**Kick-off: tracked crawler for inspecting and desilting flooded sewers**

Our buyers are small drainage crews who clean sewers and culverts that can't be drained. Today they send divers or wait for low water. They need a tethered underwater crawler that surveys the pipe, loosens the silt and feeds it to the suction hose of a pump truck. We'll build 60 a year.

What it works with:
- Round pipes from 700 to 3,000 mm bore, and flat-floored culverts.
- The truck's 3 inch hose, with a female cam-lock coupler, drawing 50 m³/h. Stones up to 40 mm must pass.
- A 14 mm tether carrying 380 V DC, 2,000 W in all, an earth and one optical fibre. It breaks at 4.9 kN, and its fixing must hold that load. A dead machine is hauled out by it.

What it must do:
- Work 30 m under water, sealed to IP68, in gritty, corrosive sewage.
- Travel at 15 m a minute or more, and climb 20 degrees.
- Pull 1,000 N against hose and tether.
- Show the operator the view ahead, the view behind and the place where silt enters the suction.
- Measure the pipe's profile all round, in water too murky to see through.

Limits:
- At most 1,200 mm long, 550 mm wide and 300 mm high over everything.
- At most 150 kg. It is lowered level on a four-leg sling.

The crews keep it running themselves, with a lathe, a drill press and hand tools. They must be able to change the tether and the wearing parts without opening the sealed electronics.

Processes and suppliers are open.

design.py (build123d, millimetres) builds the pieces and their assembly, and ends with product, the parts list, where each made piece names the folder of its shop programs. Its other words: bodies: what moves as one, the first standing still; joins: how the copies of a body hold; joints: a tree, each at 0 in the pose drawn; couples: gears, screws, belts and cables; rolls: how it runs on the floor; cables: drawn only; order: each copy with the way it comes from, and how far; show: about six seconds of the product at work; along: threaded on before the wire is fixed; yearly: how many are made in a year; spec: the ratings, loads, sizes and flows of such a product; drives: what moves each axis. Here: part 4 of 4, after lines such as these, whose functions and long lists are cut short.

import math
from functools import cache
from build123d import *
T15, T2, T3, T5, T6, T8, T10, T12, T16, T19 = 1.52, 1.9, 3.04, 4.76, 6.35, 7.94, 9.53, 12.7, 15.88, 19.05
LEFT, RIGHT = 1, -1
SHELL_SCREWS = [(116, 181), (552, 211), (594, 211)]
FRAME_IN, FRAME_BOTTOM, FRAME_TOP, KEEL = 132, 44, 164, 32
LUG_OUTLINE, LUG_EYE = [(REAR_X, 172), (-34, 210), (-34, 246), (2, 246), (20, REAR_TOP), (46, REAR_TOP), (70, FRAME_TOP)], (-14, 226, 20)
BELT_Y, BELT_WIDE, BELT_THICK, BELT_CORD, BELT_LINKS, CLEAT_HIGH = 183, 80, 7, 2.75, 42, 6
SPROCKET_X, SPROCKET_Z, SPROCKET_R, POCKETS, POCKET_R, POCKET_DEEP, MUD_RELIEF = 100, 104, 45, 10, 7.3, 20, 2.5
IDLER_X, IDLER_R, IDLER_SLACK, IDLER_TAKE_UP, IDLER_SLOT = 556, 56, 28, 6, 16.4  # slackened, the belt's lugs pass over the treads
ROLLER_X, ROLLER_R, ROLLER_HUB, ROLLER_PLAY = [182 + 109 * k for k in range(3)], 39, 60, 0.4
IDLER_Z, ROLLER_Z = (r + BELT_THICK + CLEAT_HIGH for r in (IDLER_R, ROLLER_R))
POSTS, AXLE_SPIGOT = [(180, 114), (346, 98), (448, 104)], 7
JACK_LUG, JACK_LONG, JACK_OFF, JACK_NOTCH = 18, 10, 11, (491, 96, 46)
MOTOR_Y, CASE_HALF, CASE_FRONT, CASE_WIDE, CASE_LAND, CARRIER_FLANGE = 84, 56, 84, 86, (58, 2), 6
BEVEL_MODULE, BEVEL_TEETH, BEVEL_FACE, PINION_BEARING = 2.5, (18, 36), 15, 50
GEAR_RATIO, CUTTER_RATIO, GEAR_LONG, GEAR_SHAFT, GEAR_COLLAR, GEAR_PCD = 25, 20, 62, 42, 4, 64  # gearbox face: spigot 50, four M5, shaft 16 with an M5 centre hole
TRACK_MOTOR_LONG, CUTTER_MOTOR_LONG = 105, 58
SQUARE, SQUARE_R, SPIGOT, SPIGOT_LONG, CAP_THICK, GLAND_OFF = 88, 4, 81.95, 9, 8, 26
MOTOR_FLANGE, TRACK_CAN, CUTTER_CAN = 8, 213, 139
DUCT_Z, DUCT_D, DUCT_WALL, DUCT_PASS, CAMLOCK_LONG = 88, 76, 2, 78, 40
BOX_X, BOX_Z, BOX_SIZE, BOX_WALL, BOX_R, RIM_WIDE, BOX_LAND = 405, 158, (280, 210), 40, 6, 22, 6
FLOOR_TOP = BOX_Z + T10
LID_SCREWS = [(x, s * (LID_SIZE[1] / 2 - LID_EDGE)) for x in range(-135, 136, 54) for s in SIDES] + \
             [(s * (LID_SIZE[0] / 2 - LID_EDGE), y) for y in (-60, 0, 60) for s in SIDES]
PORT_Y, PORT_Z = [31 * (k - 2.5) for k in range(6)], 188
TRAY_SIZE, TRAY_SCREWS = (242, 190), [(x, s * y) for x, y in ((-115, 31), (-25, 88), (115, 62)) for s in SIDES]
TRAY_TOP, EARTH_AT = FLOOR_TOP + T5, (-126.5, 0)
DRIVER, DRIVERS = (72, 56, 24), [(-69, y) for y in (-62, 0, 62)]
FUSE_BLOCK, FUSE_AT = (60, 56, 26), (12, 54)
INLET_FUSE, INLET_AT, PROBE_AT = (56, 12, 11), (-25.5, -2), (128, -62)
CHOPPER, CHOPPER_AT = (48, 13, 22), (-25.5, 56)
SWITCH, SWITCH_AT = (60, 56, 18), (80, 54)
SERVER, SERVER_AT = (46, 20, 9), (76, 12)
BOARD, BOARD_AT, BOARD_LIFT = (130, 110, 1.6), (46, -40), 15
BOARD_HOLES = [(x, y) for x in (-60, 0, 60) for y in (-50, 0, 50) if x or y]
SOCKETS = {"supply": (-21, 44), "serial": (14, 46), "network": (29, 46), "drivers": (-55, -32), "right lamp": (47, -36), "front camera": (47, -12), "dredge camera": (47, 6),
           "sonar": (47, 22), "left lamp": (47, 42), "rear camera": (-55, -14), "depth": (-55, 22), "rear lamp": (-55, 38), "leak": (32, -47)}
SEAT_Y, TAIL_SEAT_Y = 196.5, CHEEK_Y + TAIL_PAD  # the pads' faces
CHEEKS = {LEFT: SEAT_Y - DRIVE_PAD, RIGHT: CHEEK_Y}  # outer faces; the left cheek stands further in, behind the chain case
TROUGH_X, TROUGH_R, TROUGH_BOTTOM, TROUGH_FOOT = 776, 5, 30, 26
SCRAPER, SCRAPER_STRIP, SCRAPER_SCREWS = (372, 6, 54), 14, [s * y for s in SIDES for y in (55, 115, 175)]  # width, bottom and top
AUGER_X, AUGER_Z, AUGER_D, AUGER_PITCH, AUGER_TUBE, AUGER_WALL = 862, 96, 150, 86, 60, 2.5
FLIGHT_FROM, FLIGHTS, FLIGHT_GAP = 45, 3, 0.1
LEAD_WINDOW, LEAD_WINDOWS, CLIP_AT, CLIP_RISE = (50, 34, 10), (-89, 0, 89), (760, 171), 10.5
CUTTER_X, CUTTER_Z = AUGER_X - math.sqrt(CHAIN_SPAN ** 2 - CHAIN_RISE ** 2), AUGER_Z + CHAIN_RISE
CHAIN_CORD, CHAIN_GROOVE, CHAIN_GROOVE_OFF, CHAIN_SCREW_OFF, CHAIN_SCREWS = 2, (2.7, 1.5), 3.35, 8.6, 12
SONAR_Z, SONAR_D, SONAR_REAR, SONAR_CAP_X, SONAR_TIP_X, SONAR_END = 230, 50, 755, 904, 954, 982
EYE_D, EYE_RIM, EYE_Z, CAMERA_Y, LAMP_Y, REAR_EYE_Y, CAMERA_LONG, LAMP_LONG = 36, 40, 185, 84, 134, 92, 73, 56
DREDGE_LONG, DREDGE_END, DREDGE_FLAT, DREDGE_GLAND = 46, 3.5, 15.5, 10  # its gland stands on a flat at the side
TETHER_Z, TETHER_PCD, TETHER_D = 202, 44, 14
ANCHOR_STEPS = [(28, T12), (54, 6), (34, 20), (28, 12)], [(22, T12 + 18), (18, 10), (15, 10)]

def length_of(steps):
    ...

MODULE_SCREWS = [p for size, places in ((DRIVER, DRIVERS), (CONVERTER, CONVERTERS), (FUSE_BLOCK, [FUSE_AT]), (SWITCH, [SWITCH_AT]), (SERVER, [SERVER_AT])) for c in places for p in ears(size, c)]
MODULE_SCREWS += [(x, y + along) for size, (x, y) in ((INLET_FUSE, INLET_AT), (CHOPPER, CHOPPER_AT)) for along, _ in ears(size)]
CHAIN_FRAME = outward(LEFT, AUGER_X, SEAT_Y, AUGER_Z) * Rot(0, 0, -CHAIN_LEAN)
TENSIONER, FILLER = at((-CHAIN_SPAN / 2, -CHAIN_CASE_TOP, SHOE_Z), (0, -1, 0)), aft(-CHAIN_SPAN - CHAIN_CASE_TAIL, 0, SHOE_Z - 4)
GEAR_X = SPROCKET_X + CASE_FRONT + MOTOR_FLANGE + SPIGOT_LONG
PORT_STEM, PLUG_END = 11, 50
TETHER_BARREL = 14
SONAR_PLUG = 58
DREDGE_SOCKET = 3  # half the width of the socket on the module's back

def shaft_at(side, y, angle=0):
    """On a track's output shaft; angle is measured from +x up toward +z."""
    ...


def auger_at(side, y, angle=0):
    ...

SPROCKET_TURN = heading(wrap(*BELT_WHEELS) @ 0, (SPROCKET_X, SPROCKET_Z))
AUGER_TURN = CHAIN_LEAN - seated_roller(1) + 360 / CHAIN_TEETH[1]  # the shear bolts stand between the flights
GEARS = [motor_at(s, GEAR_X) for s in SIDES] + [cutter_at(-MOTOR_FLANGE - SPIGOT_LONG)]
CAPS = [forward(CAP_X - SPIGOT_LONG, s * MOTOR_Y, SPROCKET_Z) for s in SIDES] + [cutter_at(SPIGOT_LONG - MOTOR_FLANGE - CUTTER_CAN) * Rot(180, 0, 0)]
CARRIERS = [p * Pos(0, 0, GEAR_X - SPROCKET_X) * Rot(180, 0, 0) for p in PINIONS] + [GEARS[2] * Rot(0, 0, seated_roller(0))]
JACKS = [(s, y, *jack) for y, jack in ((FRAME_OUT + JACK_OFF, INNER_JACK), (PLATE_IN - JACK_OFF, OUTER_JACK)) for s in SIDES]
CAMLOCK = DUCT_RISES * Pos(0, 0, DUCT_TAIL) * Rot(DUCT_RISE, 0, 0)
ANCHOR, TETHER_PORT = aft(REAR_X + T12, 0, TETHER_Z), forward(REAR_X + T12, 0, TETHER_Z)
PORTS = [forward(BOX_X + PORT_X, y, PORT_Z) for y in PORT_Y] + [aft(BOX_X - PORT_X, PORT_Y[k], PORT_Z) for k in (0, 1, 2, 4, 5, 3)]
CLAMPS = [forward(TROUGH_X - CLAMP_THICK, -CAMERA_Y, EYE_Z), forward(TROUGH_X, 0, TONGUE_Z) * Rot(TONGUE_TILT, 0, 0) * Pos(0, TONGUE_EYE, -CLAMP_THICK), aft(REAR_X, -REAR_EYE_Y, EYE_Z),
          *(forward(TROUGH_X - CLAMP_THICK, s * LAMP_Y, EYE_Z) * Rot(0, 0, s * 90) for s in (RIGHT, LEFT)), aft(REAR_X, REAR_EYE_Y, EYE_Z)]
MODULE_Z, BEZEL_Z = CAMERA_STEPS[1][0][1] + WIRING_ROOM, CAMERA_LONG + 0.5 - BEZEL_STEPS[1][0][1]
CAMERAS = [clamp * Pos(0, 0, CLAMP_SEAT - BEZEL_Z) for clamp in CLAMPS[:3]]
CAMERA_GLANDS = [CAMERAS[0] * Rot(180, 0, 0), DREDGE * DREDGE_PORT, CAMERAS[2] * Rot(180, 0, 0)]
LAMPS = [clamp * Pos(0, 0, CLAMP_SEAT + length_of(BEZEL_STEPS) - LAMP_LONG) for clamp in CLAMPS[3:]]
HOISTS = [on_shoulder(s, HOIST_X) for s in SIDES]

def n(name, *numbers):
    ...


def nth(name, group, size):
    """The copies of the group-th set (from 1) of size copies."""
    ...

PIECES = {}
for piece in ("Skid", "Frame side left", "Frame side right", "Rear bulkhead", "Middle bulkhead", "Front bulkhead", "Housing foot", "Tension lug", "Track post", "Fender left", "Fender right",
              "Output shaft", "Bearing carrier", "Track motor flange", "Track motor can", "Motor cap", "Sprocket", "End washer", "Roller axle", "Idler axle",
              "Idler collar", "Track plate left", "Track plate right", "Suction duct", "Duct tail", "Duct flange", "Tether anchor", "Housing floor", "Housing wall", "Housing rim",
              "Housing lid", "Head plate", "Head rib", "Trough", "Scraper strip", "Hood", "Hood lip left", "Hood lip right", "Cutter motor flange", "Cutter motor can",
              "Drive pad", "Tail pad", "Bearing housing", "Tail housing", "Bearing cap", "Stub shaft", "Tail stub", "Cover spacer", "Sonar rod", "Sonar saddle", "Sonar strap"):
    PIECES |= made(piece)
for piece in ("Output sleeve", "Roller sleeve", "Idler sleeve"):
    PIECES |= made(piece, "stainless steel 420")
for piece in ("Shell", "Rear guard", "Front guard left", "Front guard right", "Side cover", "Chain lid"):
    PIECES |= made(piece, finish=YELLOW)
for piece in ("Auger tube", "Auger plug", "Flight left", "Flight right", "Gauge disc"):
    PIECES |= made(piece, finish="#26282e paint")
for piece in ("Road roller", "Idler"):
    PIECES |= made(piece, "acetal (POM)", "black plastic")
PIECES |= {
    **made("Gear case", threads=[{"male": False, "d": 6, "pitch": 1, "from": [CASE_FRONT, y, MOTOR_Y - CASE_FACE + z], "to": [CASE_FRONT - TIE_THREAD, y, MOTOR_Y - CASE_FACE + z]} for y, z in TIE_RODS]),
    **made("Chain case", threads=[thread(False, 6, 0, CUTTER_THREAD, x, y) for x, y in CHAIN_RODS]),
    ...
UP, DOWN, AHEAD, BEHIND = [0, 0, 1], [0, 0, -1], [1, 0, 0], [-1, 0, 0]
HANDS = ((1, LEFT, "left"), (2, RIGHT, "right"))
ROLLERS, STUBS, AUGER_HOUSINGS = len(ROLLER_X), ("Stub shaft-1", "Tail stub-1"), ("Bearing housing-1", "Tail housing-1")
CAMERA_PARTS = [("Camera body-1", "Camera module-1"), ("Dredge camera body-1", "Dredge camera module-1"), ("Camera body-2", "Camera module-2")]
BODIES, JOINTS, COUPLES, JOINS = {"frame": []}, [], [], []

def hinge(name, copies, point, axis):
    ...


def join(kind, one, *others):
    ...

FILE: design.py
for k, s, hand in HANDS:
    drive, gear, belt_copy = f"{hand} track", f"{hand} pinion", f"Track belt-{k}"
    hinge(drive, [f"{p}-{k}" for p in ("Sprocket", "Output shaft", "Wheel key", "Bevel wheel", "Output sleeve", "Sleeve O-ring", "Face seal head", "Sprocket key", "End washer", "Lock washer", "End screw")]
          + nth("Output bearing inner", k, 2), (SPROCKET_X, s * BELT_Y, SPROCKET_Z), [0, 1, 0])
    hinge(gear, [f"{p}-{k}" for p in ("Track planetary carrier", "Bevel pinion", "Pinion bearing inner", "Pinion shim", "Gearbox key", "Hub washer", "Hub screw")], (GEAR_X, s * MOTOR_Y, SPROCKET_Z), AHEAD)
    hinge(f"{hand} rotor", n("Track motor rotor", k), (GEAR_X + GEAR_LONG + 5, s * MOTOR_Y, SPROCKET_Z), AHEAD)
    hinge(f"{hand} idler", n("Idler", k) + nth("Idler bearing outer", k, 2) + nth("Idler seal", k, 2), (IDLER_X, s * BELT_Y, IDLER_Z), [0, 1, 0])
    COUPLES += [{"follows": gear, "drive": drive, "ratio": -s * BEVEL_TEETH[1] / BEVEL_TEETH[0], "between": [f"Bevel pinion-{k}", f"Bevel wheel-{k}"]},
                {"follows": f"{hand} rotor", "drive": gear, "ratio": GEAR_RATIO, "between": [f"Track motor rotor-{k}", f"Track planetary carrier-{k}"], "unit": True},
                {"follows": f"{hand} idler", "drive": drive, "between": [f"Idler-{k}", f"Sprocket-{k}"], "belt": belt_copy}]
    for j, x in enumerate(ROLLER_X, 1):
        number = (k - 1) * ROLLERS + j
        copy, seals = f"Road roller-{number}", nth("Roller seal", number, 2)
        hinge(f"{hand} roller {j}", [copy, *seals], (x, s * BELT_Y, ROLLER_Z), [0, 1, 0])
        COUPLES.append({"follows": f"{hand} roller {j}", "drive": drive, "between": [copy, f"Sprocket-{k}"], "belt": belt_copy})
        join("press", copy, *seals)
    # TIG fillet welds
    join("weld", f"Frame side {hand}-1", "Skid-1", "Rear bulkhead-1", "Middle bulkhead-1", "Front bulkhead-1", f"Fender {hand}-1", f"Tension lug-{k}", *nth("Housing foot", k, 2),
         *nth("Roller axle", k, ROLLERS), *nth("Track post", k, len(POSTS)))
    join("weld", f"Fender {hand}-1", *nth("Weld nut", k, len(SHELL_SCREWS)))
    join("weld", f"Track plate {hand}-1", f"Tension lug-{k + 2}")
    join("weld", f"Head rib-{k}", "Head plate-1", "Trough-1", "Hood-1")
    join("weld", "Auger tube-1", f"Auger plug-{k}", *nth(f"Flight {hand}", 1, FLIGHTS))
    join("weld", f"Auger plug-{k}", f"Gauge disc-{k}", f"Flight {hand}-{FLIGHTS}")
    for j in range(1, FLIGHTS):
        join("weld", *n(f"Flight {hand}", j, j + 1))
    join("weld", "Hood-1", f"Hood lip {hand}-1")
    join("weld", f"Housing wall-{k}", "Housing floor-1", "Housing rim-1")
    join("press", f"Output shaft-{k}", *nth("Output bearing inner", k, 2))
    join("press", f"Output sleeve-{k}", f"Face seal head-{k}")
    join("press", f"Bearing carrier-{k}", f"Lip seal-{k}", f"Face seal seat-{k}")
    join("press", f"Bevel pinion-{k}", f"Pinion bearing inner-{k}")
    join("press", f"Idler-{k}", *nth("Idler bearing outer", k, 2), *nth("Idler seal", k, 2))
    join("glue", f"Idler axle-{k}", f"Idler collar-{k}", *nth("Idler sleeve", k, 2), *nth("Idler bearing inner", k, 2))  # retaining compound, which also seals their bores
    join("press", AUGER_HOUSINGS[k - 1], f"Auger seal seat-{k}")
    join("press", STUBS[k - 1], f"Auger bearing inner-{k}", f"Auger seal head-{k}")
    join("press", "Head plate-1", f"Module pin-{k}")
join("weld", "Hood-1", "Head plate-1", "Trough-1", "Drive pad-1", "Tail pad-1")
join("weld", "Housing wall-1", "Housing wall-2")
join("weld", "Duct tail-1", "Suction duct-1", "Duct flange-1", "Cam-lock adapter-1")
join("glue", "Tether anchor-1", "Tether boot-1", "Tether connector-1")
join("press", "Motor sprocket-1", "Sprocket bearing inner-1")
join("clamp", "Sonar body-1", "Sonar strap-1")
for parts in CAMERA_PARTS:
    join("glue", *parts)  # silicone keeps the camera module from turning
join("glue", "Housing floor-1", "Leak probe-1")
for k, held in enumerate([body for body, _ in CAMERA_PARTS] + n("Lamp", 1, 2, 3), 1):
    join("clamp", f"Eye clamp-{k}", held)

hinge("auger", ["Auger tube-1", *STUBS, "Stub key-1", "Auger sprocket-1", "Stub washer-1", "Stub screw-1", *nth("Flight left", 1, FLIGHTS), *nth("Flight right", 1, FLIGHTS)]
      + [c for p in ("Auger plug", "Gauge disc", "Shear bolt", "Shear nut", "Auger bearing inner", "Auger seal head") for c in n(p, 1, 2)], (AUGER_X, SEAT_Y, AUGER_Z), [0, 1, 0])
hinge("cutter shaft", ["Cutter planetary carrier-1", "Gearbox key-3", "Motor sprocket-1", "Sprocket bearing inner-1", "Hub washer-3", "Hub screw-3"], (CUTTER_X, SEAT_Y + 4, CUTTER_Z), [0, 1, 0])
hinge("cutter rotor", ["Cutter motor rotor-1"], (CUTTER_X, GEARS[2].position.Y - GEAR_LONG - 5, CUTTER_Z), [0, 1, 0])
hinge("sonar scan", ["Sonar transducer-1"], (SONAR_TIP_X - 10, 0, SONAR_Z), AHEAD)
COUPLES += [{"follows": "cutter shaft", "drive": "auger", "between": ["Motor sprocket-1", "Auger sprocket-1"], "belt": "Chain-1"},
            {"follows": "cutter rotor", "drive": "cutter shaft", "ratio": CUTTER_RATIO, "between": ["Cutter motor rotor-1", "Cutter planetary carrier-1"], "unit": True}]


def put(copies, way=None, travel=60, **more):
    return {"put": [copies] if isinstance(copies, str) else copies, **({"from": list(way), "travel": travel} if way else {}), **more}


def group(name, *steps):
    return {"group": name, "steps": list(steps)}


def stretched(*copies):
    return put(list(copies), in_place="opened")


def axis_of(place, local=(0, 0, 1)):
    return [round(v, 4) for v in (place * Pos(local)).position - place.position]


def can_steps_of(k, rods, can, way):
    """Closing a motor: tie rods, can, cap with its O-ring and gland, nuts."""
    return [put(rods, way, 30), put(can, way, 230),
            group(f"cap {k}", put(f"Motor cap-{k}"), stretched(f"Cap O-ring-{k}"), put(f"Motor gland-{k}", way, 20)),
            put(f"@cap {k}", way, 40), put(nth("Tie rod nut", k, 4), way, 15)]


def motor_steps(k, parts, flange, way):
    """A gear motor gets its key, and its flange with the seals."""
    return [put(parts), *([put(f"Pinion shim-{k}", way, 45)] if k < 3 else []), put(f"Gearbox key-{k}", axis_of(CARRIERS[k - 1], (1, 0, 0)), 12),
            stretched(f"Pilot O-ring-{k}"), put(flange, way, 60), put(nth("Bonded seal", k, 4), way, 25), put(nth("Gearbox screw", k, 4), way, 45), stretched(f"Flange O-ring-{k}", f"Neck O-ring-{k}")]


def rings(name, k):
    return [f"{name} bearing {ring}-{k}" for ring in ("inner", "outer")]


def drive_steps(k, s):
    """The bearings are pressed on by their inner rings, and slide into the case and the carrier."""
    out, back = [0, s, 0], [0, -s, 0]
    key_way = axis_of(shaft_at(s, 0, SPROCKET_TURN), (1, 0, 0))
    motor = [f"Track {p}-{k}" for p in ("planetary case", "planetary carrier", "motor stator", "motor rotor", "motor encoder")]
    return [
        group(f"shaft {k}", put(f"Output shaft-{k}"), put(f"Wheel key-{k}", key_way, 15), put(f"Bevel wheel-{k}", out, 130), put(rings("Output", 2 * k - 1), back, 25), put(rings("Output", 2 * k), out, 100)),
        group(f"carrier {k}", put(f"Bearing carrier-{k}"), put(f"Lip seal-{k}", back, 35), put(f"Output shim-{2 * k}", back, 25), put(f"Face seal seat-{k}", out, 30), stretched(f"Carrier O-ring-{k}")),
        group(f"sleeve {k}", put(f"Output sleeve-{k}"), stretched(f"Sleeve O-ring-{k}"), put(f"Face seal head-{k}", back, 45)),
        group(f"pinion {k}", put(f"Bevel pinion-{k}"), put(rings("Pinion", k), AHEAD, 50)),
        group(f"motor {k}", *motor_steps(k, motor, f"Track motor flange-{k}", BEHIND), put(f"@pinion {k}", BEHIND, 50), put(f"Hub washer-{k}", BEHIND, 35), put(f"Hub screw-{k}", BEHIND, 45)),
        group(f"drive {k}", put(f"Gear case-{k}"), put(f"Output shim-{2 * k - 1}", out, 100), put(f"@shaft {k}", out, 100), put(f"@carrier {k}", out, 100), put(nth("Carrier screw", k, 4), out, 20),
              put(f"@sleeve {k}", out, 85), put(f"@motor {k}", AHEAD, 60), *can_steps_of(k, nth("Track tie rod", k, 4), f"Track motor can-{k}", AHEAD),
              put(f"Oil plug-{2 * k - 1}", UP, 15), put(f"Oil plug-{2 * k}", DOWN, 15)),
        put(f"@drive {k}", path=[[0, -s * 79, 0], [0, 0, 200]]), put(nth("Case screw", k, 4), out, 40)]


def jack_steps(k, screw):
    _, _, x, long = JACKS[k - 1]
    return [group(f"jack {k}", put(screw), put(f"Jack nut-{k}", AHEAD, long)), put(f"@jack {k}", path=[[x - JACK_LONG / 2 + 14 - IDLER_X, 0, 0], [0, 0, -80]])]


def roller_steps(j, out, back):
    return [group(f"roller {j}", put(f"Road roller-{j}"), put(f"Roller seal-{2 * j - 1}", back, 12), put(f"Roller seal-{2 * j}", out, 12), put(f"Roller sleeve-{j}", out, 70)),
            put(f"@roller {j}", out, 70), put(f"End washer-{j + 4}", out, 20), put(f"End screw-{j + 4}", out, 30)]


def track_steps(k, s, hand):
    out, back = [0, s, 0], [0, -s, 0]
    return [
        put(f"Sprocket key-{k}", axis_of(shaft_at(s, 0, SPROCKET_TURN), (1, 0, 0)), 12), put(f"Sprocket-{k}", out, 100), put(f"End washer-{k}", out, 30), put(f"Lock washer-{k}", out, 30), put(f"End screw-{k}", out, 40),
        group(f"idler {k}", put(f"Idler-{k}"), put(rings("Idler", 2 * k - 1), back, 25), put(rings("Idler", 2 * k), out, 25), put(f"Idler seal-{2 * k - 1}", back, 12), put(f"Idler seal-{2 * k}", out, 12),
              put(f"Idler sleeve-{2 * k - 1}", back, 12), put(f"Idler sleeve-{2 * k}", out, 12), put(f"Idler axle-{k}", back, 80), put(f"Idler collar-{k}", out, 40)),
        put(f"@idler {k}", out, 100), *(put(f"End {p}-{k + 2}", path=[[0, -s * 52, 0], [0, 0, 120]]) for p in ("washer", "screw")),
        *(step for j in range(1, ROLLERS + 1) for step in roller_steps((k - 1) * ROLLERS + j, out, back)),
        put(f"Track belt-{k}", in_place="wound"),  # it is endless, and is slid over the wheels with the idler slack
        group(f"track plate {k}", put(f"Track plate {hand}-1"), put(f"Tension lug-{k + 2}", back, 25), *jack_steps(k + 2, f"Outer jack screw-{k}")),
        put(f"@track plate {k}", out, 40), put(nth("Post screw", k, len(POSTS)), out, 30)]


def eye_steps(k, path, screw_path=None):
    """A camera (1 to 3) or a lamp (4 to 6) is clamped in its collar, and the collar is screwed on."""
    front, side = axis_of(CLAMPS[k - 1]), axis_of(CLAMPS[k - 1], (1, 0, 0))
    rear = [-v for v in front]
    collar = put(f"Eye clamp-{k}", rear, 100)
    eye = [put([f"Lamp-{k - 3}", f"Lamp lens-{k - 3}"]), collar] if k > 3 else [
        put(CAMERA_PARTS[k - 1][0]), put(CAMERA_PARTS[k - 1][1], front, 60), stretched(f"Window O-ring-{k}"), put(f"Camera window-{k}", front, 15),
        put(f"Camera bezel-{k}", front, 15), collar, put(f"Camera gland-{k}", axis_of(CAMERA_GLANDS[k - 1]), 15)]
    return [group(f"eye {k}", *eye, put(f"Clamp screw-{k}", side, 40), put(f"Clamp nut-{k}", [-v for v in side], 15)),
            put(f"@eye {k}", path=path), put(nth("Clamp mounting screw", k, 2), path=screw_path or path)]


def cartridge_steps(k, out, back, *o_ring):
    """A stub with its face seal, housing and bearing."""
    return [put(STUBS[k - 1]), put(f"Auger seal head-{k}", out, 60),
            group(f"bearing housing {k}", put(AUGER_HOUSINGS[k - 1]), put(f"Auger seal seat-{k}", back, 25), *o_ring),
            put(f"@bearing housing {k}", out, 60), put(rings("Auger", k), out, 40)]


PORT, STARBOARD = [0, 1, 0], [0, -1, 0]
SHEAR_WAY, SHOE_WAY = axis_of(auger_at(LEFT, 0, AUGER_TURN), (1, 0, 0)), axis_of(CHAIN_FRAME * TENSIONER)
# The auger's drive is built, filled with oil and run on the bench
CHAIN_STEPS = [
    put("Chain case-1"),
    group("driven cartridge", *cartridge_steps(1, PORT, STARBOARD, stretched("Bearing O-ring-1")), put("Stub key-1", SHEAR_WAY, 12)), put("@driven cartridge", STARBOARD, 40), put(nth("Bearing screw", 1, 4), STARBOARD, 70),
    group("cutter motor", *motor_steps(3, [f"Cutter {p}-1" for p in ("planetary case", "planetary carrier", "motor stator", "motor rotor")], "Cutter motor flange-1", PORT)),
    put("@cutter motor", STARBOARD, 40), *can_steps_of(3, nth("Cutter tie rod", 1, 4), "Cutter motor can-1", STARBOARD),
    group("motor sprocket", put("Motor sprocket-1"), put(rings("Sprocket", 1), STARBOARD, 25)), put("@motor sprocket", PORT, 60), put("Hub washer-3", PORT, 30), put("Hub screw-3", PORT, 40),
    put("Auger sprocket-1", PORT, 40), put("Stub washer-1", PORT, 20), put("Stub screw-1", PORT, 30),
    put("Chain-1", in_place="wound"),
    put("Chain shoe-1", PORT, 30), group("tensioner", put("Shoe screw-1"), put("Shoe nut-1", [-v for v in SHOE_WAY], 30)), put("@tensioner", SHOE_WAY, 30),
    put("Chain lid O-ring-1", PORT, 10), put("Chain lid-1", PORT, 20), put(nth("Chain lid screw", 1, CHAIN_SCREWS), PORT, 20), put("Oil plug-5", axis_of(CHAIN_FRAME * FILLER), 15)]
HEAD_STEPS = [
    put("Head plate-1"), put(n("Head rib", 1, 2), AHEAD, 20), put("Trough-1", AHEAD, 20), put("Hood-1", UP, 200), put(["Hood lip left-1", "Hood lip right-1"], AHEAD, 20),
    put("Drive pad-1", PORT, 20), put("Tail pad-1", STARBOARD, 20), put(n("Module pin", 1, 2), BEHIND, 25),
    *(step for k, p in enumerate(HOISTS, 1) for step in (put(f"Hoist ring-{k}", axis_of(p), 25), put(f"Hoist nut-{k}", axis_of(p, (0, 0, -1)), 15))),
    *(step for k in (1, 4, 5) for step in eye_steps(k, [[-32, 0, 0], [0, 0, -220]], [[-85, 0, 0], [0, 0, -220]])), *eye_steps(2, [axis_of(CLAMPS[1], (0, 0, -24)), [0, 0, 120]]),
    put("Scraper-1", AHEAD, 20), put("Scraper strip-1", AHEAD, 20), put(nth("Scraper screw", 1, len(SCRAPER_SCREWS)), AHEAD, 20),
    group("auger", put("Auger tube-1"), *(step for k, s, hand in HANDS for step in (
        *(put(f"Flight {hand}-{j}", [0, s, 0], 200) for j in range(1, FLIGHTS + 1)), put(f"Auger plug-{k}", [0, s, 0], 70), put(f"Gauge disc-{k}", [0, s, 0], 20)))),
    group("tail cartridge", *cartridge_steps(2, STARBOARD, PORT), group("tail cap", put("Bearing cap-1"), stretched("Tail O-ring-1")), put("@tail cap", STARBOARD, 30)),
    put("@auger", path=[[0, -4, 0], [160, 0, 0]]), put("@tail cartridge", STARBOARD, 110), put(nth("Bearing cap screw", 1, 4), STARBOARD, 25),
    group("auger drive", *CHAIN_STEPS), put("@auger drive", PORT, 200),
    put("Chain case screw-1", path=[[0, -16, 0], [-130, 0, 0]]), put("Chain case screw-2", path=[[0, -30, 0], [160, 0, 0]]), put("Chain case screw-3", path=[[0, -50, 0], [12, 0, 0], [0, 0, -80]]),
    put(n("Shear bolt", 1, 2), SHEAR_WAY, 75), put(n("Shear nut", 1, 2), path=[[-12 * v for v in SHEAR_WAY], [0, 0, -100]]),
    *(put(copies, STARBOARD, 45) for copies in ("Cover ring-1", "Cover spacer-1", "Side cover-1", nth("Cover screw", 1, 4) + ["Tail screw-1"])),
    put(nth("Sonar rod", 1, 4), AHEAD, 200), put(nth("Rod screw", 1, 4), BEHIND, 30), put("Sonar saddle-1", AHEAD, 30), put(nth("Saddle screw", 1, 4), AHEAD, 40),
    put([f"Sonar {p}-1" for p in ("body", "end cap", "motor cap", "transducer")], UP, 60), put("Sonar strap-1", UP, 40), put(n("Strap screw", 1, 2), UP, 40),
    put("Sonar plug-1", BEHIND, 15), stretched(*nth("Edge grommet", 1, len(LEAD_WINDOWS))), put("Lead clip-1", PORT, 60), put("Clip screw-1", PORT, 60)]
HOUSING_STEPS = [
    put("Housing floor-1"), put("Housing wall-1", UP, 50), put("Housing wall-2", UP, 50), put("Housing rim-1", UP, 30),
    *(put(copy, UP, 70) for copy in ("Leak probe-1", "Earth washer-1", "Earth terminal-1", "Earth screw-1")),
    *(step for k, (copy, p) in enumerate(zip(nth("Bulkhead connector", 1, 11) + ["Depth sensor-1"], PORTS), 1)
      for step in (group(f"port {k}", put(copy), put(f"Port O-ring-{k}", axis_of(p, (0, 0, -1)), 15)), put(f"@port {k}", axis_of(p), 20))),
    *(put(nth("Port nut", k, 6), path=[[-s * 14, 0, 0], [0, 0, 70]]) for k, s in ((1, 1), (2, -1))),
    group("tray", put("Board tray-1"), put(n("Motor driver", 1, 2, 3) + n("Bus converter", 1, 2) + ["Inlet fuse-1", "Shunt regulator-1", "Fuse block-1", "Network module-1", "Serial server-1"], UP, 30),
          put(nth("Module screw", 1, len(MODULE_SCREWS)), UP, 35), put(nth("Board post", 1, len(BOARD_HOLES)), UP, 30), put("Controller board-1", UP, 30), put(nth("Board screw", 1, len(BOARD_HOLES)), UP, 20)),
    put("@tray", UP, 70), put(nth("Tray screw", 1, len(TRAY_SCREWS)), UP, 70),
    put("Lid O-ring-1", UP, 15), put("Housing lid-1", UP, 30), put(nth("Lid screw", 1, len(LID_SCREWS)), UP, 30), put("Vacuum plug-1", UP, 15)]
ORDER = [
    put("Frame side left-1"), put(["Rear bulkhead-1", "Middle bulkhead-1", "Front bulkhead-1"], STARBOARD, 30), put("Frame side right-1", STARBOARD, 30), put("Skid-1", DOWN, 30),
    put(nth("Housing foot", 1, 4), UP, 30), put("Tension lug-1", PORT, 30), put("Tension lug-2", STARBOARD, 30), put(["Fender left-1", "Fender right-1"], UP, 30),
    *(put(nth("Weld nut", k, len(SHELL_SCREWS)), [0, -s, 0], 15) for k, s, _ in HANDS),
    *(step for k, s, _ in HANDS for step in (put(nth("Roller axle", k, ROLLERS) + nth("Track post", k, len(POSTS)), [0, s, 0], 30), *jack_steps(k, f"Jack screw-{k}"))),
    *(step for k, s, _ in HANDS for step in drive_steps(k, s)),
    *(step for k, s, hand in HANDS for step in track_steps(k, s, hand)),
    group("head", *HEAD_STEPS), put("@head", AHEAD, 60), put(nth("Module bolt", 1, 4), path=[[-90, 0, 0], [0, 0, 200]]),
    group("duct", put("Suction duct-1"), put("Duct tail-1", BEHIND, 20), put("Duct flange-1", DOWN, 90), put("Cam-lock adapter-1", BEHIND, 20)),
    put("@duct", BEHIND, 800), put(nth("Duct screw", 1, 4), BEHIND, 80), *eye_steps(3, [[-100, 0, 0]]), *eye_steps(6, [[-100, 0, 0]]),
    group("tether end", put("Tether anchor-1"), put("Tether connector-1", AHEAD, 20), put("Tether boot-1", BEHIND, 30), put("Lead plug-12", AHEAD, 15)),
    put("@tether end", BEHIND, 90), put(nth("Anchor screw", 1, 4), BEHIND, 16),
    group("housing", *HOUSING_STEPS), put("@housing", UP, 100), put(nth("Housing screw", 1, 4), UP, 80),
    put(nth("Lead plug", 1, 6), AHEAD, 15), put(n("Lead plug", *range(7, 12)), BEHIND, 15),
    *(put(copies, [0, s, 0], 50) for k, s, hand in HANDS for copies in ([f"Rear guard-{k}", f"Front guard {hand}-1"], nth("Guard screw", k, 6))),
    put("Shell-1", UP, 120), *(put(nth("Shell screw", k, 3), [0, s, 0], 15) for k, s, _ in HANDS)]


def lead(d, finish, start, *points, end):
    """A cable through points; it leaves the first along start and reaches the last along end."""
    spots = [Vector(p) for p in points]
    ways = [start, *(list(((b - a).normalized() + (c - b).normalized()).normalized()) for a, b, c in zip(spots, spots[1:], spots[2:])), end]
    return {"d": d, "finish": finish, "through": [["frame", list(p), way] for p, way in zip(spots, ways)]}


def tip(place, z):
    return tuple((place * Pos(0, 0, z)).position)


def bridge(d, finish, a, b, rise):
    """A wire that arches from one upward terminal to another."""
    a, b = Vector(a), Vector(b)
    run, level = (b - a).normalized() * rise, max(a.Z, b.Z) + rise
    across = list(Vector(run.X, run.Y).normalized())
    return {"d": d, "finish": finish, "through": [["frame", list(a), UP], *(["frame", [p.X, p.Y, level], across] for p in (a + run, b - run)), ["frame", list(b), DOWN]]}


YELLOW_LEAD, BLACK_LEAD, RED_WIRE, GREY_WIRE = "#d8cf2a plastic", "black rubber", "red plastic", "grey plastic"
PLUGS, STEMS = ([tip(p, z) for p in PORTS] for z in (PLUG_END, -PORT_STEM))
MOTOR_ENDS = [tip(p * Pos(0, GLAND_OFF), SPIGOT_LONG + CAP_THICK + 25) for p in CAPS]
STATOR_ENDS = [tip(p * Pos(0, GLAND_OFF), SPIGOT_LONG + GEAR_LONG + SPIGOT_LONG + motor - can)
               for p, motor, can in zip(CAPS, (TRACK_MOTOR_LONG, TRACK_MOTOR_LONG, CUTTER_MOTOR_LONG), (TRACK_CAN, TRACK_CAN, CUTTER_CAN))]
CAMERA_ENDS, LAMP_ENDS = [tip(p, MODULE_Z) for p in CAMERAS], [tip(p, -14) for p in LAMPS]
DRIVER_TOP, FUSE_TOP, SWITCH_TOP, SERVER_TOP, CHOPPER_TOP, BOARD_TOP = (TRAY_TOP + h for h in (DRIVER[2], FUSE_BLOCK[2], SWITCH[2], SERVER[2], CHOPPER[2], BOARD_LIFT + BOARD[2]))
ON_BOARD = {name: Vector(BOX_X + BOARD_AT[0] + x, BOARD_AT[1] + y, BOARD_TOP) for name, (x, y) in SOCKETS.items()}
BOOT_END = tip(ANCHOR, length_of(ANCHOR_STEPS) + 32)
TETHER_WAY = [(-76, 6, 206), (-125, 28, 208), (-190, 48, 190), (-265, 100, 198)]
CABLES = [
    # Tether, with its dark chafe sleeve; the loop inside lets the anchor be drawn out and unplugged with the shell on
    lead(TETHER_D, YELLOW_LEAD, BEHIND, tip(TETHER_PORT, -TETHER_BARREL), BOOT_END, *TETHER_WAY, (-455, 258, 240), (-602, 298, 250), (-765, 296, 220), end=[-0.95, 0, -0.3]),
    lead(TETHER_D + 4, "#23403c rubber", BEHIND, BOOT_END, *TETHER_WAY, end=[-0.8, 0.6, 0.14]),

    lead(10, YELLOW_LEAD, AHEAD, tip(TETHER_PORT, PLUG_END), (138, 0, 210), (171, 33, 217), (138, 66, 217), (105, 33, 202), (138, 0, 190), (176, -11, PORT_Z), PLUGS[8], end=AHEAD),
    # Motors
    *(lead(10, BLACK_LEAD, AHEAD, STATOR_ENDS[k], MOTOR_ENDS[k], (462, s * 76, 131), (472, s * 53, 134), (462, s * 29, 137), (438, s * 19, 140), (330, s * 19, 140), (230, s * 19, 140),
           (195, s * 22, 150), (170, s * 32, 170), (166, s * 55, 184), (186, s * 75, PORT_Z), PLUGS[port], end=AHEAD) for k, s, port in ((0, LEFT, 10), (1, RIGHT, 6))),
    lead(8, YELLOW_LEAD, AHEAD, PLUGS[3], (652, 15, 191), (688, 23, 216), (706, 48, 240), (735, 120, 252), (790, 190, 258), (845, 215, 244), (868, 214, 212), (846, 205, 185),
         *((CLIP_AT[0] + dx, CHEEKS[LEFT] + 5.5, CLIP_AT[1] + CLIP_RISE) for dx in (40, 0, -28)), (700, 193, 173), (675, 165, 161), (660, 120, 149), (658, 70, 143), (658, 22, 140),
         (664, -2, 139), (686, -14, 137), (709, -5, 133), MOTOR_ENDS[2], STATOR_ENDS[2], end=PORT),
    *(lead(3, GREY_WIRE, BEHIND, tip(p * Pos(0, GLAND_OFF - 3), SPIGOT_LONG), tip(p * Pos(0, 14), SPIGOT_LONG - 23), end=BEHIND) for p in CAPS[:2]),
    # Cameras, lamps and sonar
    lead(6, BLACK_LEAD, AHEAD, PLUGS[0], (645, -100, 186), (678, -121, EYE_Z), LAMP_ENDS[0], end=AHEAD),
    lead(6, BLACK_LEAD, AHEAD, PLUGS[1], (635, -73, 186), tip(CAMERAS[0], -24), CAMERA_ENDS[0], end=AHEAD),
    lead(6, BLACK_LEAD, AHEAD, PLUGS[2], (640, -13, 191), (668, -6, 210), (SONAR_REAR - SONAR_PLUG, 0, SONAR_Z), end=AHEAD),
    lead(6, BLACK_LEAD, AHEAD, PLUGS[4], (618, 33, 183), (640, 11, 179), (668, 3, 187), (715, 0, 198), tip(CAMERA_GLANDS[1], 38), tip(CAMERA_GLANDS[1], 24),
         tip(CAMERA_GLANDS[1], DREDGE_SOCKET - DREDGE_FLAT), end=axis_of(CAMERA_GLANDS[1], (0, 0, -1))),
    lead(6, BLACK_LEAD, AHEAD, PLUGS[5], (645, 100, 186), (678, 121, EYE_Z), LAMP_ENDS[1], end=AHEAD),
    lead(6, BLACK_LEAD, BEHIND, PLUGS[7], (196, -50, 196), (165, -68, 200), tip(CAMERAS[2], -24), CAMERA_ENDS[2], end=BEHIND),
    lead(6, BLACK_LEAD, BEHIND, PLUGS[9], (196, 50, 196), (165, 72, 200), LAMP_ENDS[2], end=BEHIND),
    # In the housing: 380 V through the inlet fuse to the converters, its return and earth; 48 V to the fuses, shunt regulator, drivers and board; phases to the ports
    lead(3.5, "orange plastic", AHEAD, STEMS[8], (302, -30, 181), (320, -31, 181), (364, -31, 181), (379.5, -22, 181), end=[0.6, 0.8, 0]),
    lead(3.5, "orange plastic", AHEAD, (385.5, -8, 178), (405.5, -8, 178), end=AHEAD),
    lead(3.5, "blue plastic", AHEAD, STEMS[8], (302, -30, 186), (320, -31, 186), (368, -31, 186), (405.5, -28, 178), end=AHEAD),
    lead(5, "orange plastic", PORT, (415, -44, 176), (415, -36, 176), end=PORT),
    lead(3.5, "green and yellow plastic", AHEAD, STEMS[8], (286, -19, 187), (289, -32, 181), (282, -38, 174), (BOX_X + EARTH_AT[0], -27, FLOOR_TOP + 3.1), (BOX_X + EARTH_AT[0], -14, FLOOR_TOP + 3.1), end=PORT),
    lead(5, RED_WIRE, PORT, (450, -44, 176), (450, -36, 176), end=PORT),
    lead(6, RED_WIRE, PORT, (428, 0, 176), (428, 26, 176), end=PORT),
    *(bridge(4, RED_WIRE, (x, y0, FUSE_TOP), (352, y, DRIVER_TOP), 14) for x, y0, y in ((412, 34, -56), (406, 48, 6), (404, 68, 68))),
    *(bridge(2.5, wire, (399, y, FUSE_TOP), (BOX_X + CHOPPER_AT[0], y, CHOPPER_TOP), 8) for wire, y in ((RED_WIRE, 54), ("black plastic", 60))),
    bridge(2.5, RED_WIRE, (430, 40, FUSE_TOP), ON_BOARD["supply"], 10),
    *(lead(5, BLACK_LEAD, BEHIND, (308, s * 72, 186), STEMS[port], end=BEHIND) for s, port in ((LEFT, 10), (RIGHT, 6))),
    lead(5, BLACK_LEAD, AHEAD, (364, 21.5, 187), (430, 21.5, 187), (500, 21.5, 187), STEMS[3], end=AHEAD),
    # CAN and enable from driver to driver; fibre; the processor's serial line and its Ethernet; 12 V and signals to the ports
    bridge(2.5, GREY_WIRE, ON_BOARD["drivers"], (356, -74, DRIVER_TOP), 10),
    *(bridge(2.5, GREY_WIRE, (338, y + 16, DRIVER_TOP), (338, y + 46, DRIVER_TOP), 9) for y in (-62, 0)),
    lead(2, "#e8d020 plastic", AHEAD, STEMS[8], (300, -8, 202), (330, 0, 216), (400, 16, 217), (455, 40, 210), (470, 48, SWITCH_TOP), end=DOWN),
    bridge(2.5, GREY_WIRE, ON_BOARD["network"], (480, 38, SWITCH_TOP), 10),
    bridge(2, GREY_WIRE, ON_BOARD["serial"], (475, 17, SERVER_TOP), 7),
    bridge(2, GREY_WIRE, (490, 17, SERVER_TOP), (490, 36, SWITCH_TOP), 7),
    *(lead(2.5, GREY_WIRE, UP, ON_BOARD[name], ON_BOARD[name] + (9, 0, 11), (520, STEMS[port][1], 193), STEMS[port], end=AHEAD)
      for port, name in enumerate(("right lamp", "front camera", "sonar"))),
    lead(2.5, GREY_WIRE, AHEAD, (507, 46.5, 184), STEMS[4], end=AHEAD),
    lead(2, GREY_WIRE, UP, ON_BOARD["dredge camera"], (502, -22, 205), (513, 24, 204), (521, 42, 193), STEMS[4], end=AHEAD),
    lead(2.5, GREY_WIRE, BEHIND, STEMS[1], (521, -41, 196), (514, -15, 210), (508, 18, 210), (500, 36, SWITCH_TOP), end=DOWN),
    lead(2.5, GREY_WIRE, AHEAD, STEMS[7], (292, -44, 198), (325, -28, 214), (400, 4, 214), (450, 26, 210), (468, 36, SWITCH_TOP), end=DOWN),
    lead(2, GREY_WIRE, UP, ON_BOARD["leak"], ON_BOARD["leak"] + (14, 5, 13), (522, -66, 198), (BOX_X + PROBE_AT[0] - 2, PROBE_AT[1], 184), (BOX_X + PROBE_AT[0], PROBE_AT[1], FLOOR_TOP + 3), end=DOWN),
    lead(2.5, GREY_WIRE, UP, ON_BOARD["left lamp"], (499, 14, 202), (503, 55, 202), (516, 73, 193), STEMS[5], end=AHEAD),
    *(lead(2.5, GREY_WIRE, UP, ON_BOARD[name], ON_BOARD[name] + (-13, 0, 14), (345, (ON_BOARD[name].Y + STEMS[port][1]) / 2, 200), (305, STEMS[port][1], 199), STEMS[port], end=BEHIND)
      for port, name in ((7, "rear camera"), (11, "depth"), (9, "rear lamp")))]

product = {
    "name": "Tracked pipe desilting crawler",
    "yearly": 60,
    "pieces": PIECES,
    "bodies": BODIES,
    "joins": JOINS,
    "joints": JOINTS,
    "couples": COUPLES,
    # Tracks: 1.9 N m through 50:1 at 80%. Auger: 1.27 N m through 20:1 and a 15:12 chain at 85%. The peaks are the drivers' current limits.
    "drives": [
        *({"joint": f"{hand} track", "by": [f"Track motor stator-{k}", f"Track motor rotor-{k}"], "rated": 76, "peak": 110, "speed": 360, "brake": False} for k, _, hand in HANDS),
        {"joint": "auger", "by": ["Cutter motor stator-1", "Cutter motor rotor-1"], "rated": 27, "peak": 50, "speed": 720, "brake": False},
        {"joint": "sonar scan", "by": ["Sonar motor cap-1", "Sonar transducer-1"], "rated": 0.05, "peak": 0.08, "speed": 360, "brake": False}],
    "rolls": {"along": AHEAD, "wheels": [[f"{hand} track", f"Sprocket-{k}"] for k, _, hand in HANDS]},
    # Rails: 380 V DC, 6 A, from the surface through the tether and a 10 A inlet fuse to the two bus converters.
    # The latching stop button and the earth-fault trip at the surface cut this rail, and with it every drive. The tether's earth core is screwed to the housing floor.
    # 48 V, 42 A, from the converters to the fuse block; the shunt regulator takes the motors' braking energy. Fuses: 25 A for each track driver, 15 A for the cutter driver, 3 A for the controller board.
    # 12 V, 3.4 A, from the board's buck converter, through a resettable fuse for each wet lead: three lamps (dimmed by a MOSFET), three cameras, sonar.
    # Two converters of their own keep the link up whatever is shorted outside. 12 V, 0.42 A: network module and serial server. 5 V, 0.1 A: CAN, depth sensor, and 3.3 V for the processor.
    # Track motors, their Hall sensors and encoders: drivers 1 and 3, rear outer ports, black hybrid leads. Cutter motor and Hall sensors: driver 2, front port 4, yellow lead.
    # Fibre, cameras and serial server: network module. Serial server, sonar, depth sensor and leak probe: board.
    # The processor holds the drivers' enable line, and its watchdog drops it. There are no brakes and no fans.
    "cables": CABLES,
    "order": ORDER,
    "show": [{"move": {"sonar scan": 360}, "seconds": 1, "steady": True},
             {"move": {"roll": 350, "auger": 1440, "sonar scan": 1260}, "seconds": 2.5, "steady": True},
             {"move": {"roll": 200, "auger": 1080, "sonar scan": 1620}, "seconds": 1, "steady": True},
             {"move": {"roll": 450, "auger": 2160, "sonar scan": 2160}, "seconds": 1.5, "steady": True}],
    "spec": {"size": [998, 475, 440], "grams": 120000, "volts": 380, "watts": 2000, "ip": 68,
             # The duct works under suction from the pump truck, not under pressure
             "flows": [{"of": "water", "bar": 1, "in": [TROUGH_X - 25, 0, DUCT_Z], "out": list(tip(CAMLOCK, 10)), "bore": 70}],
             "loads": [{"on": "Tether anchor-1", "newtons": 4900, "way": BEHIND}, *({"on": ring, "newtons": 850, "way": UP} for ring in n("Hoist ring", 1, 2)),
                       *({"on": f"Frame side {hand}-1", "newtons": 850, "way": UP, "at": [LUG_EYE[0], s * (FRAME_IN + T8 / 2), LUG_EYE[1] + LUG_EYE[2] / 2]} for _, s, hand in HANDS),
                       *({"joint": f"{hand} track", "newton_metres": 76} for *_, hand in HANDS), {"joint": "auger", "newton_metres": 50},
                       {"in": "Housing lid-1", "bar": 3}]},  # at 30 m the water presses from outside
}
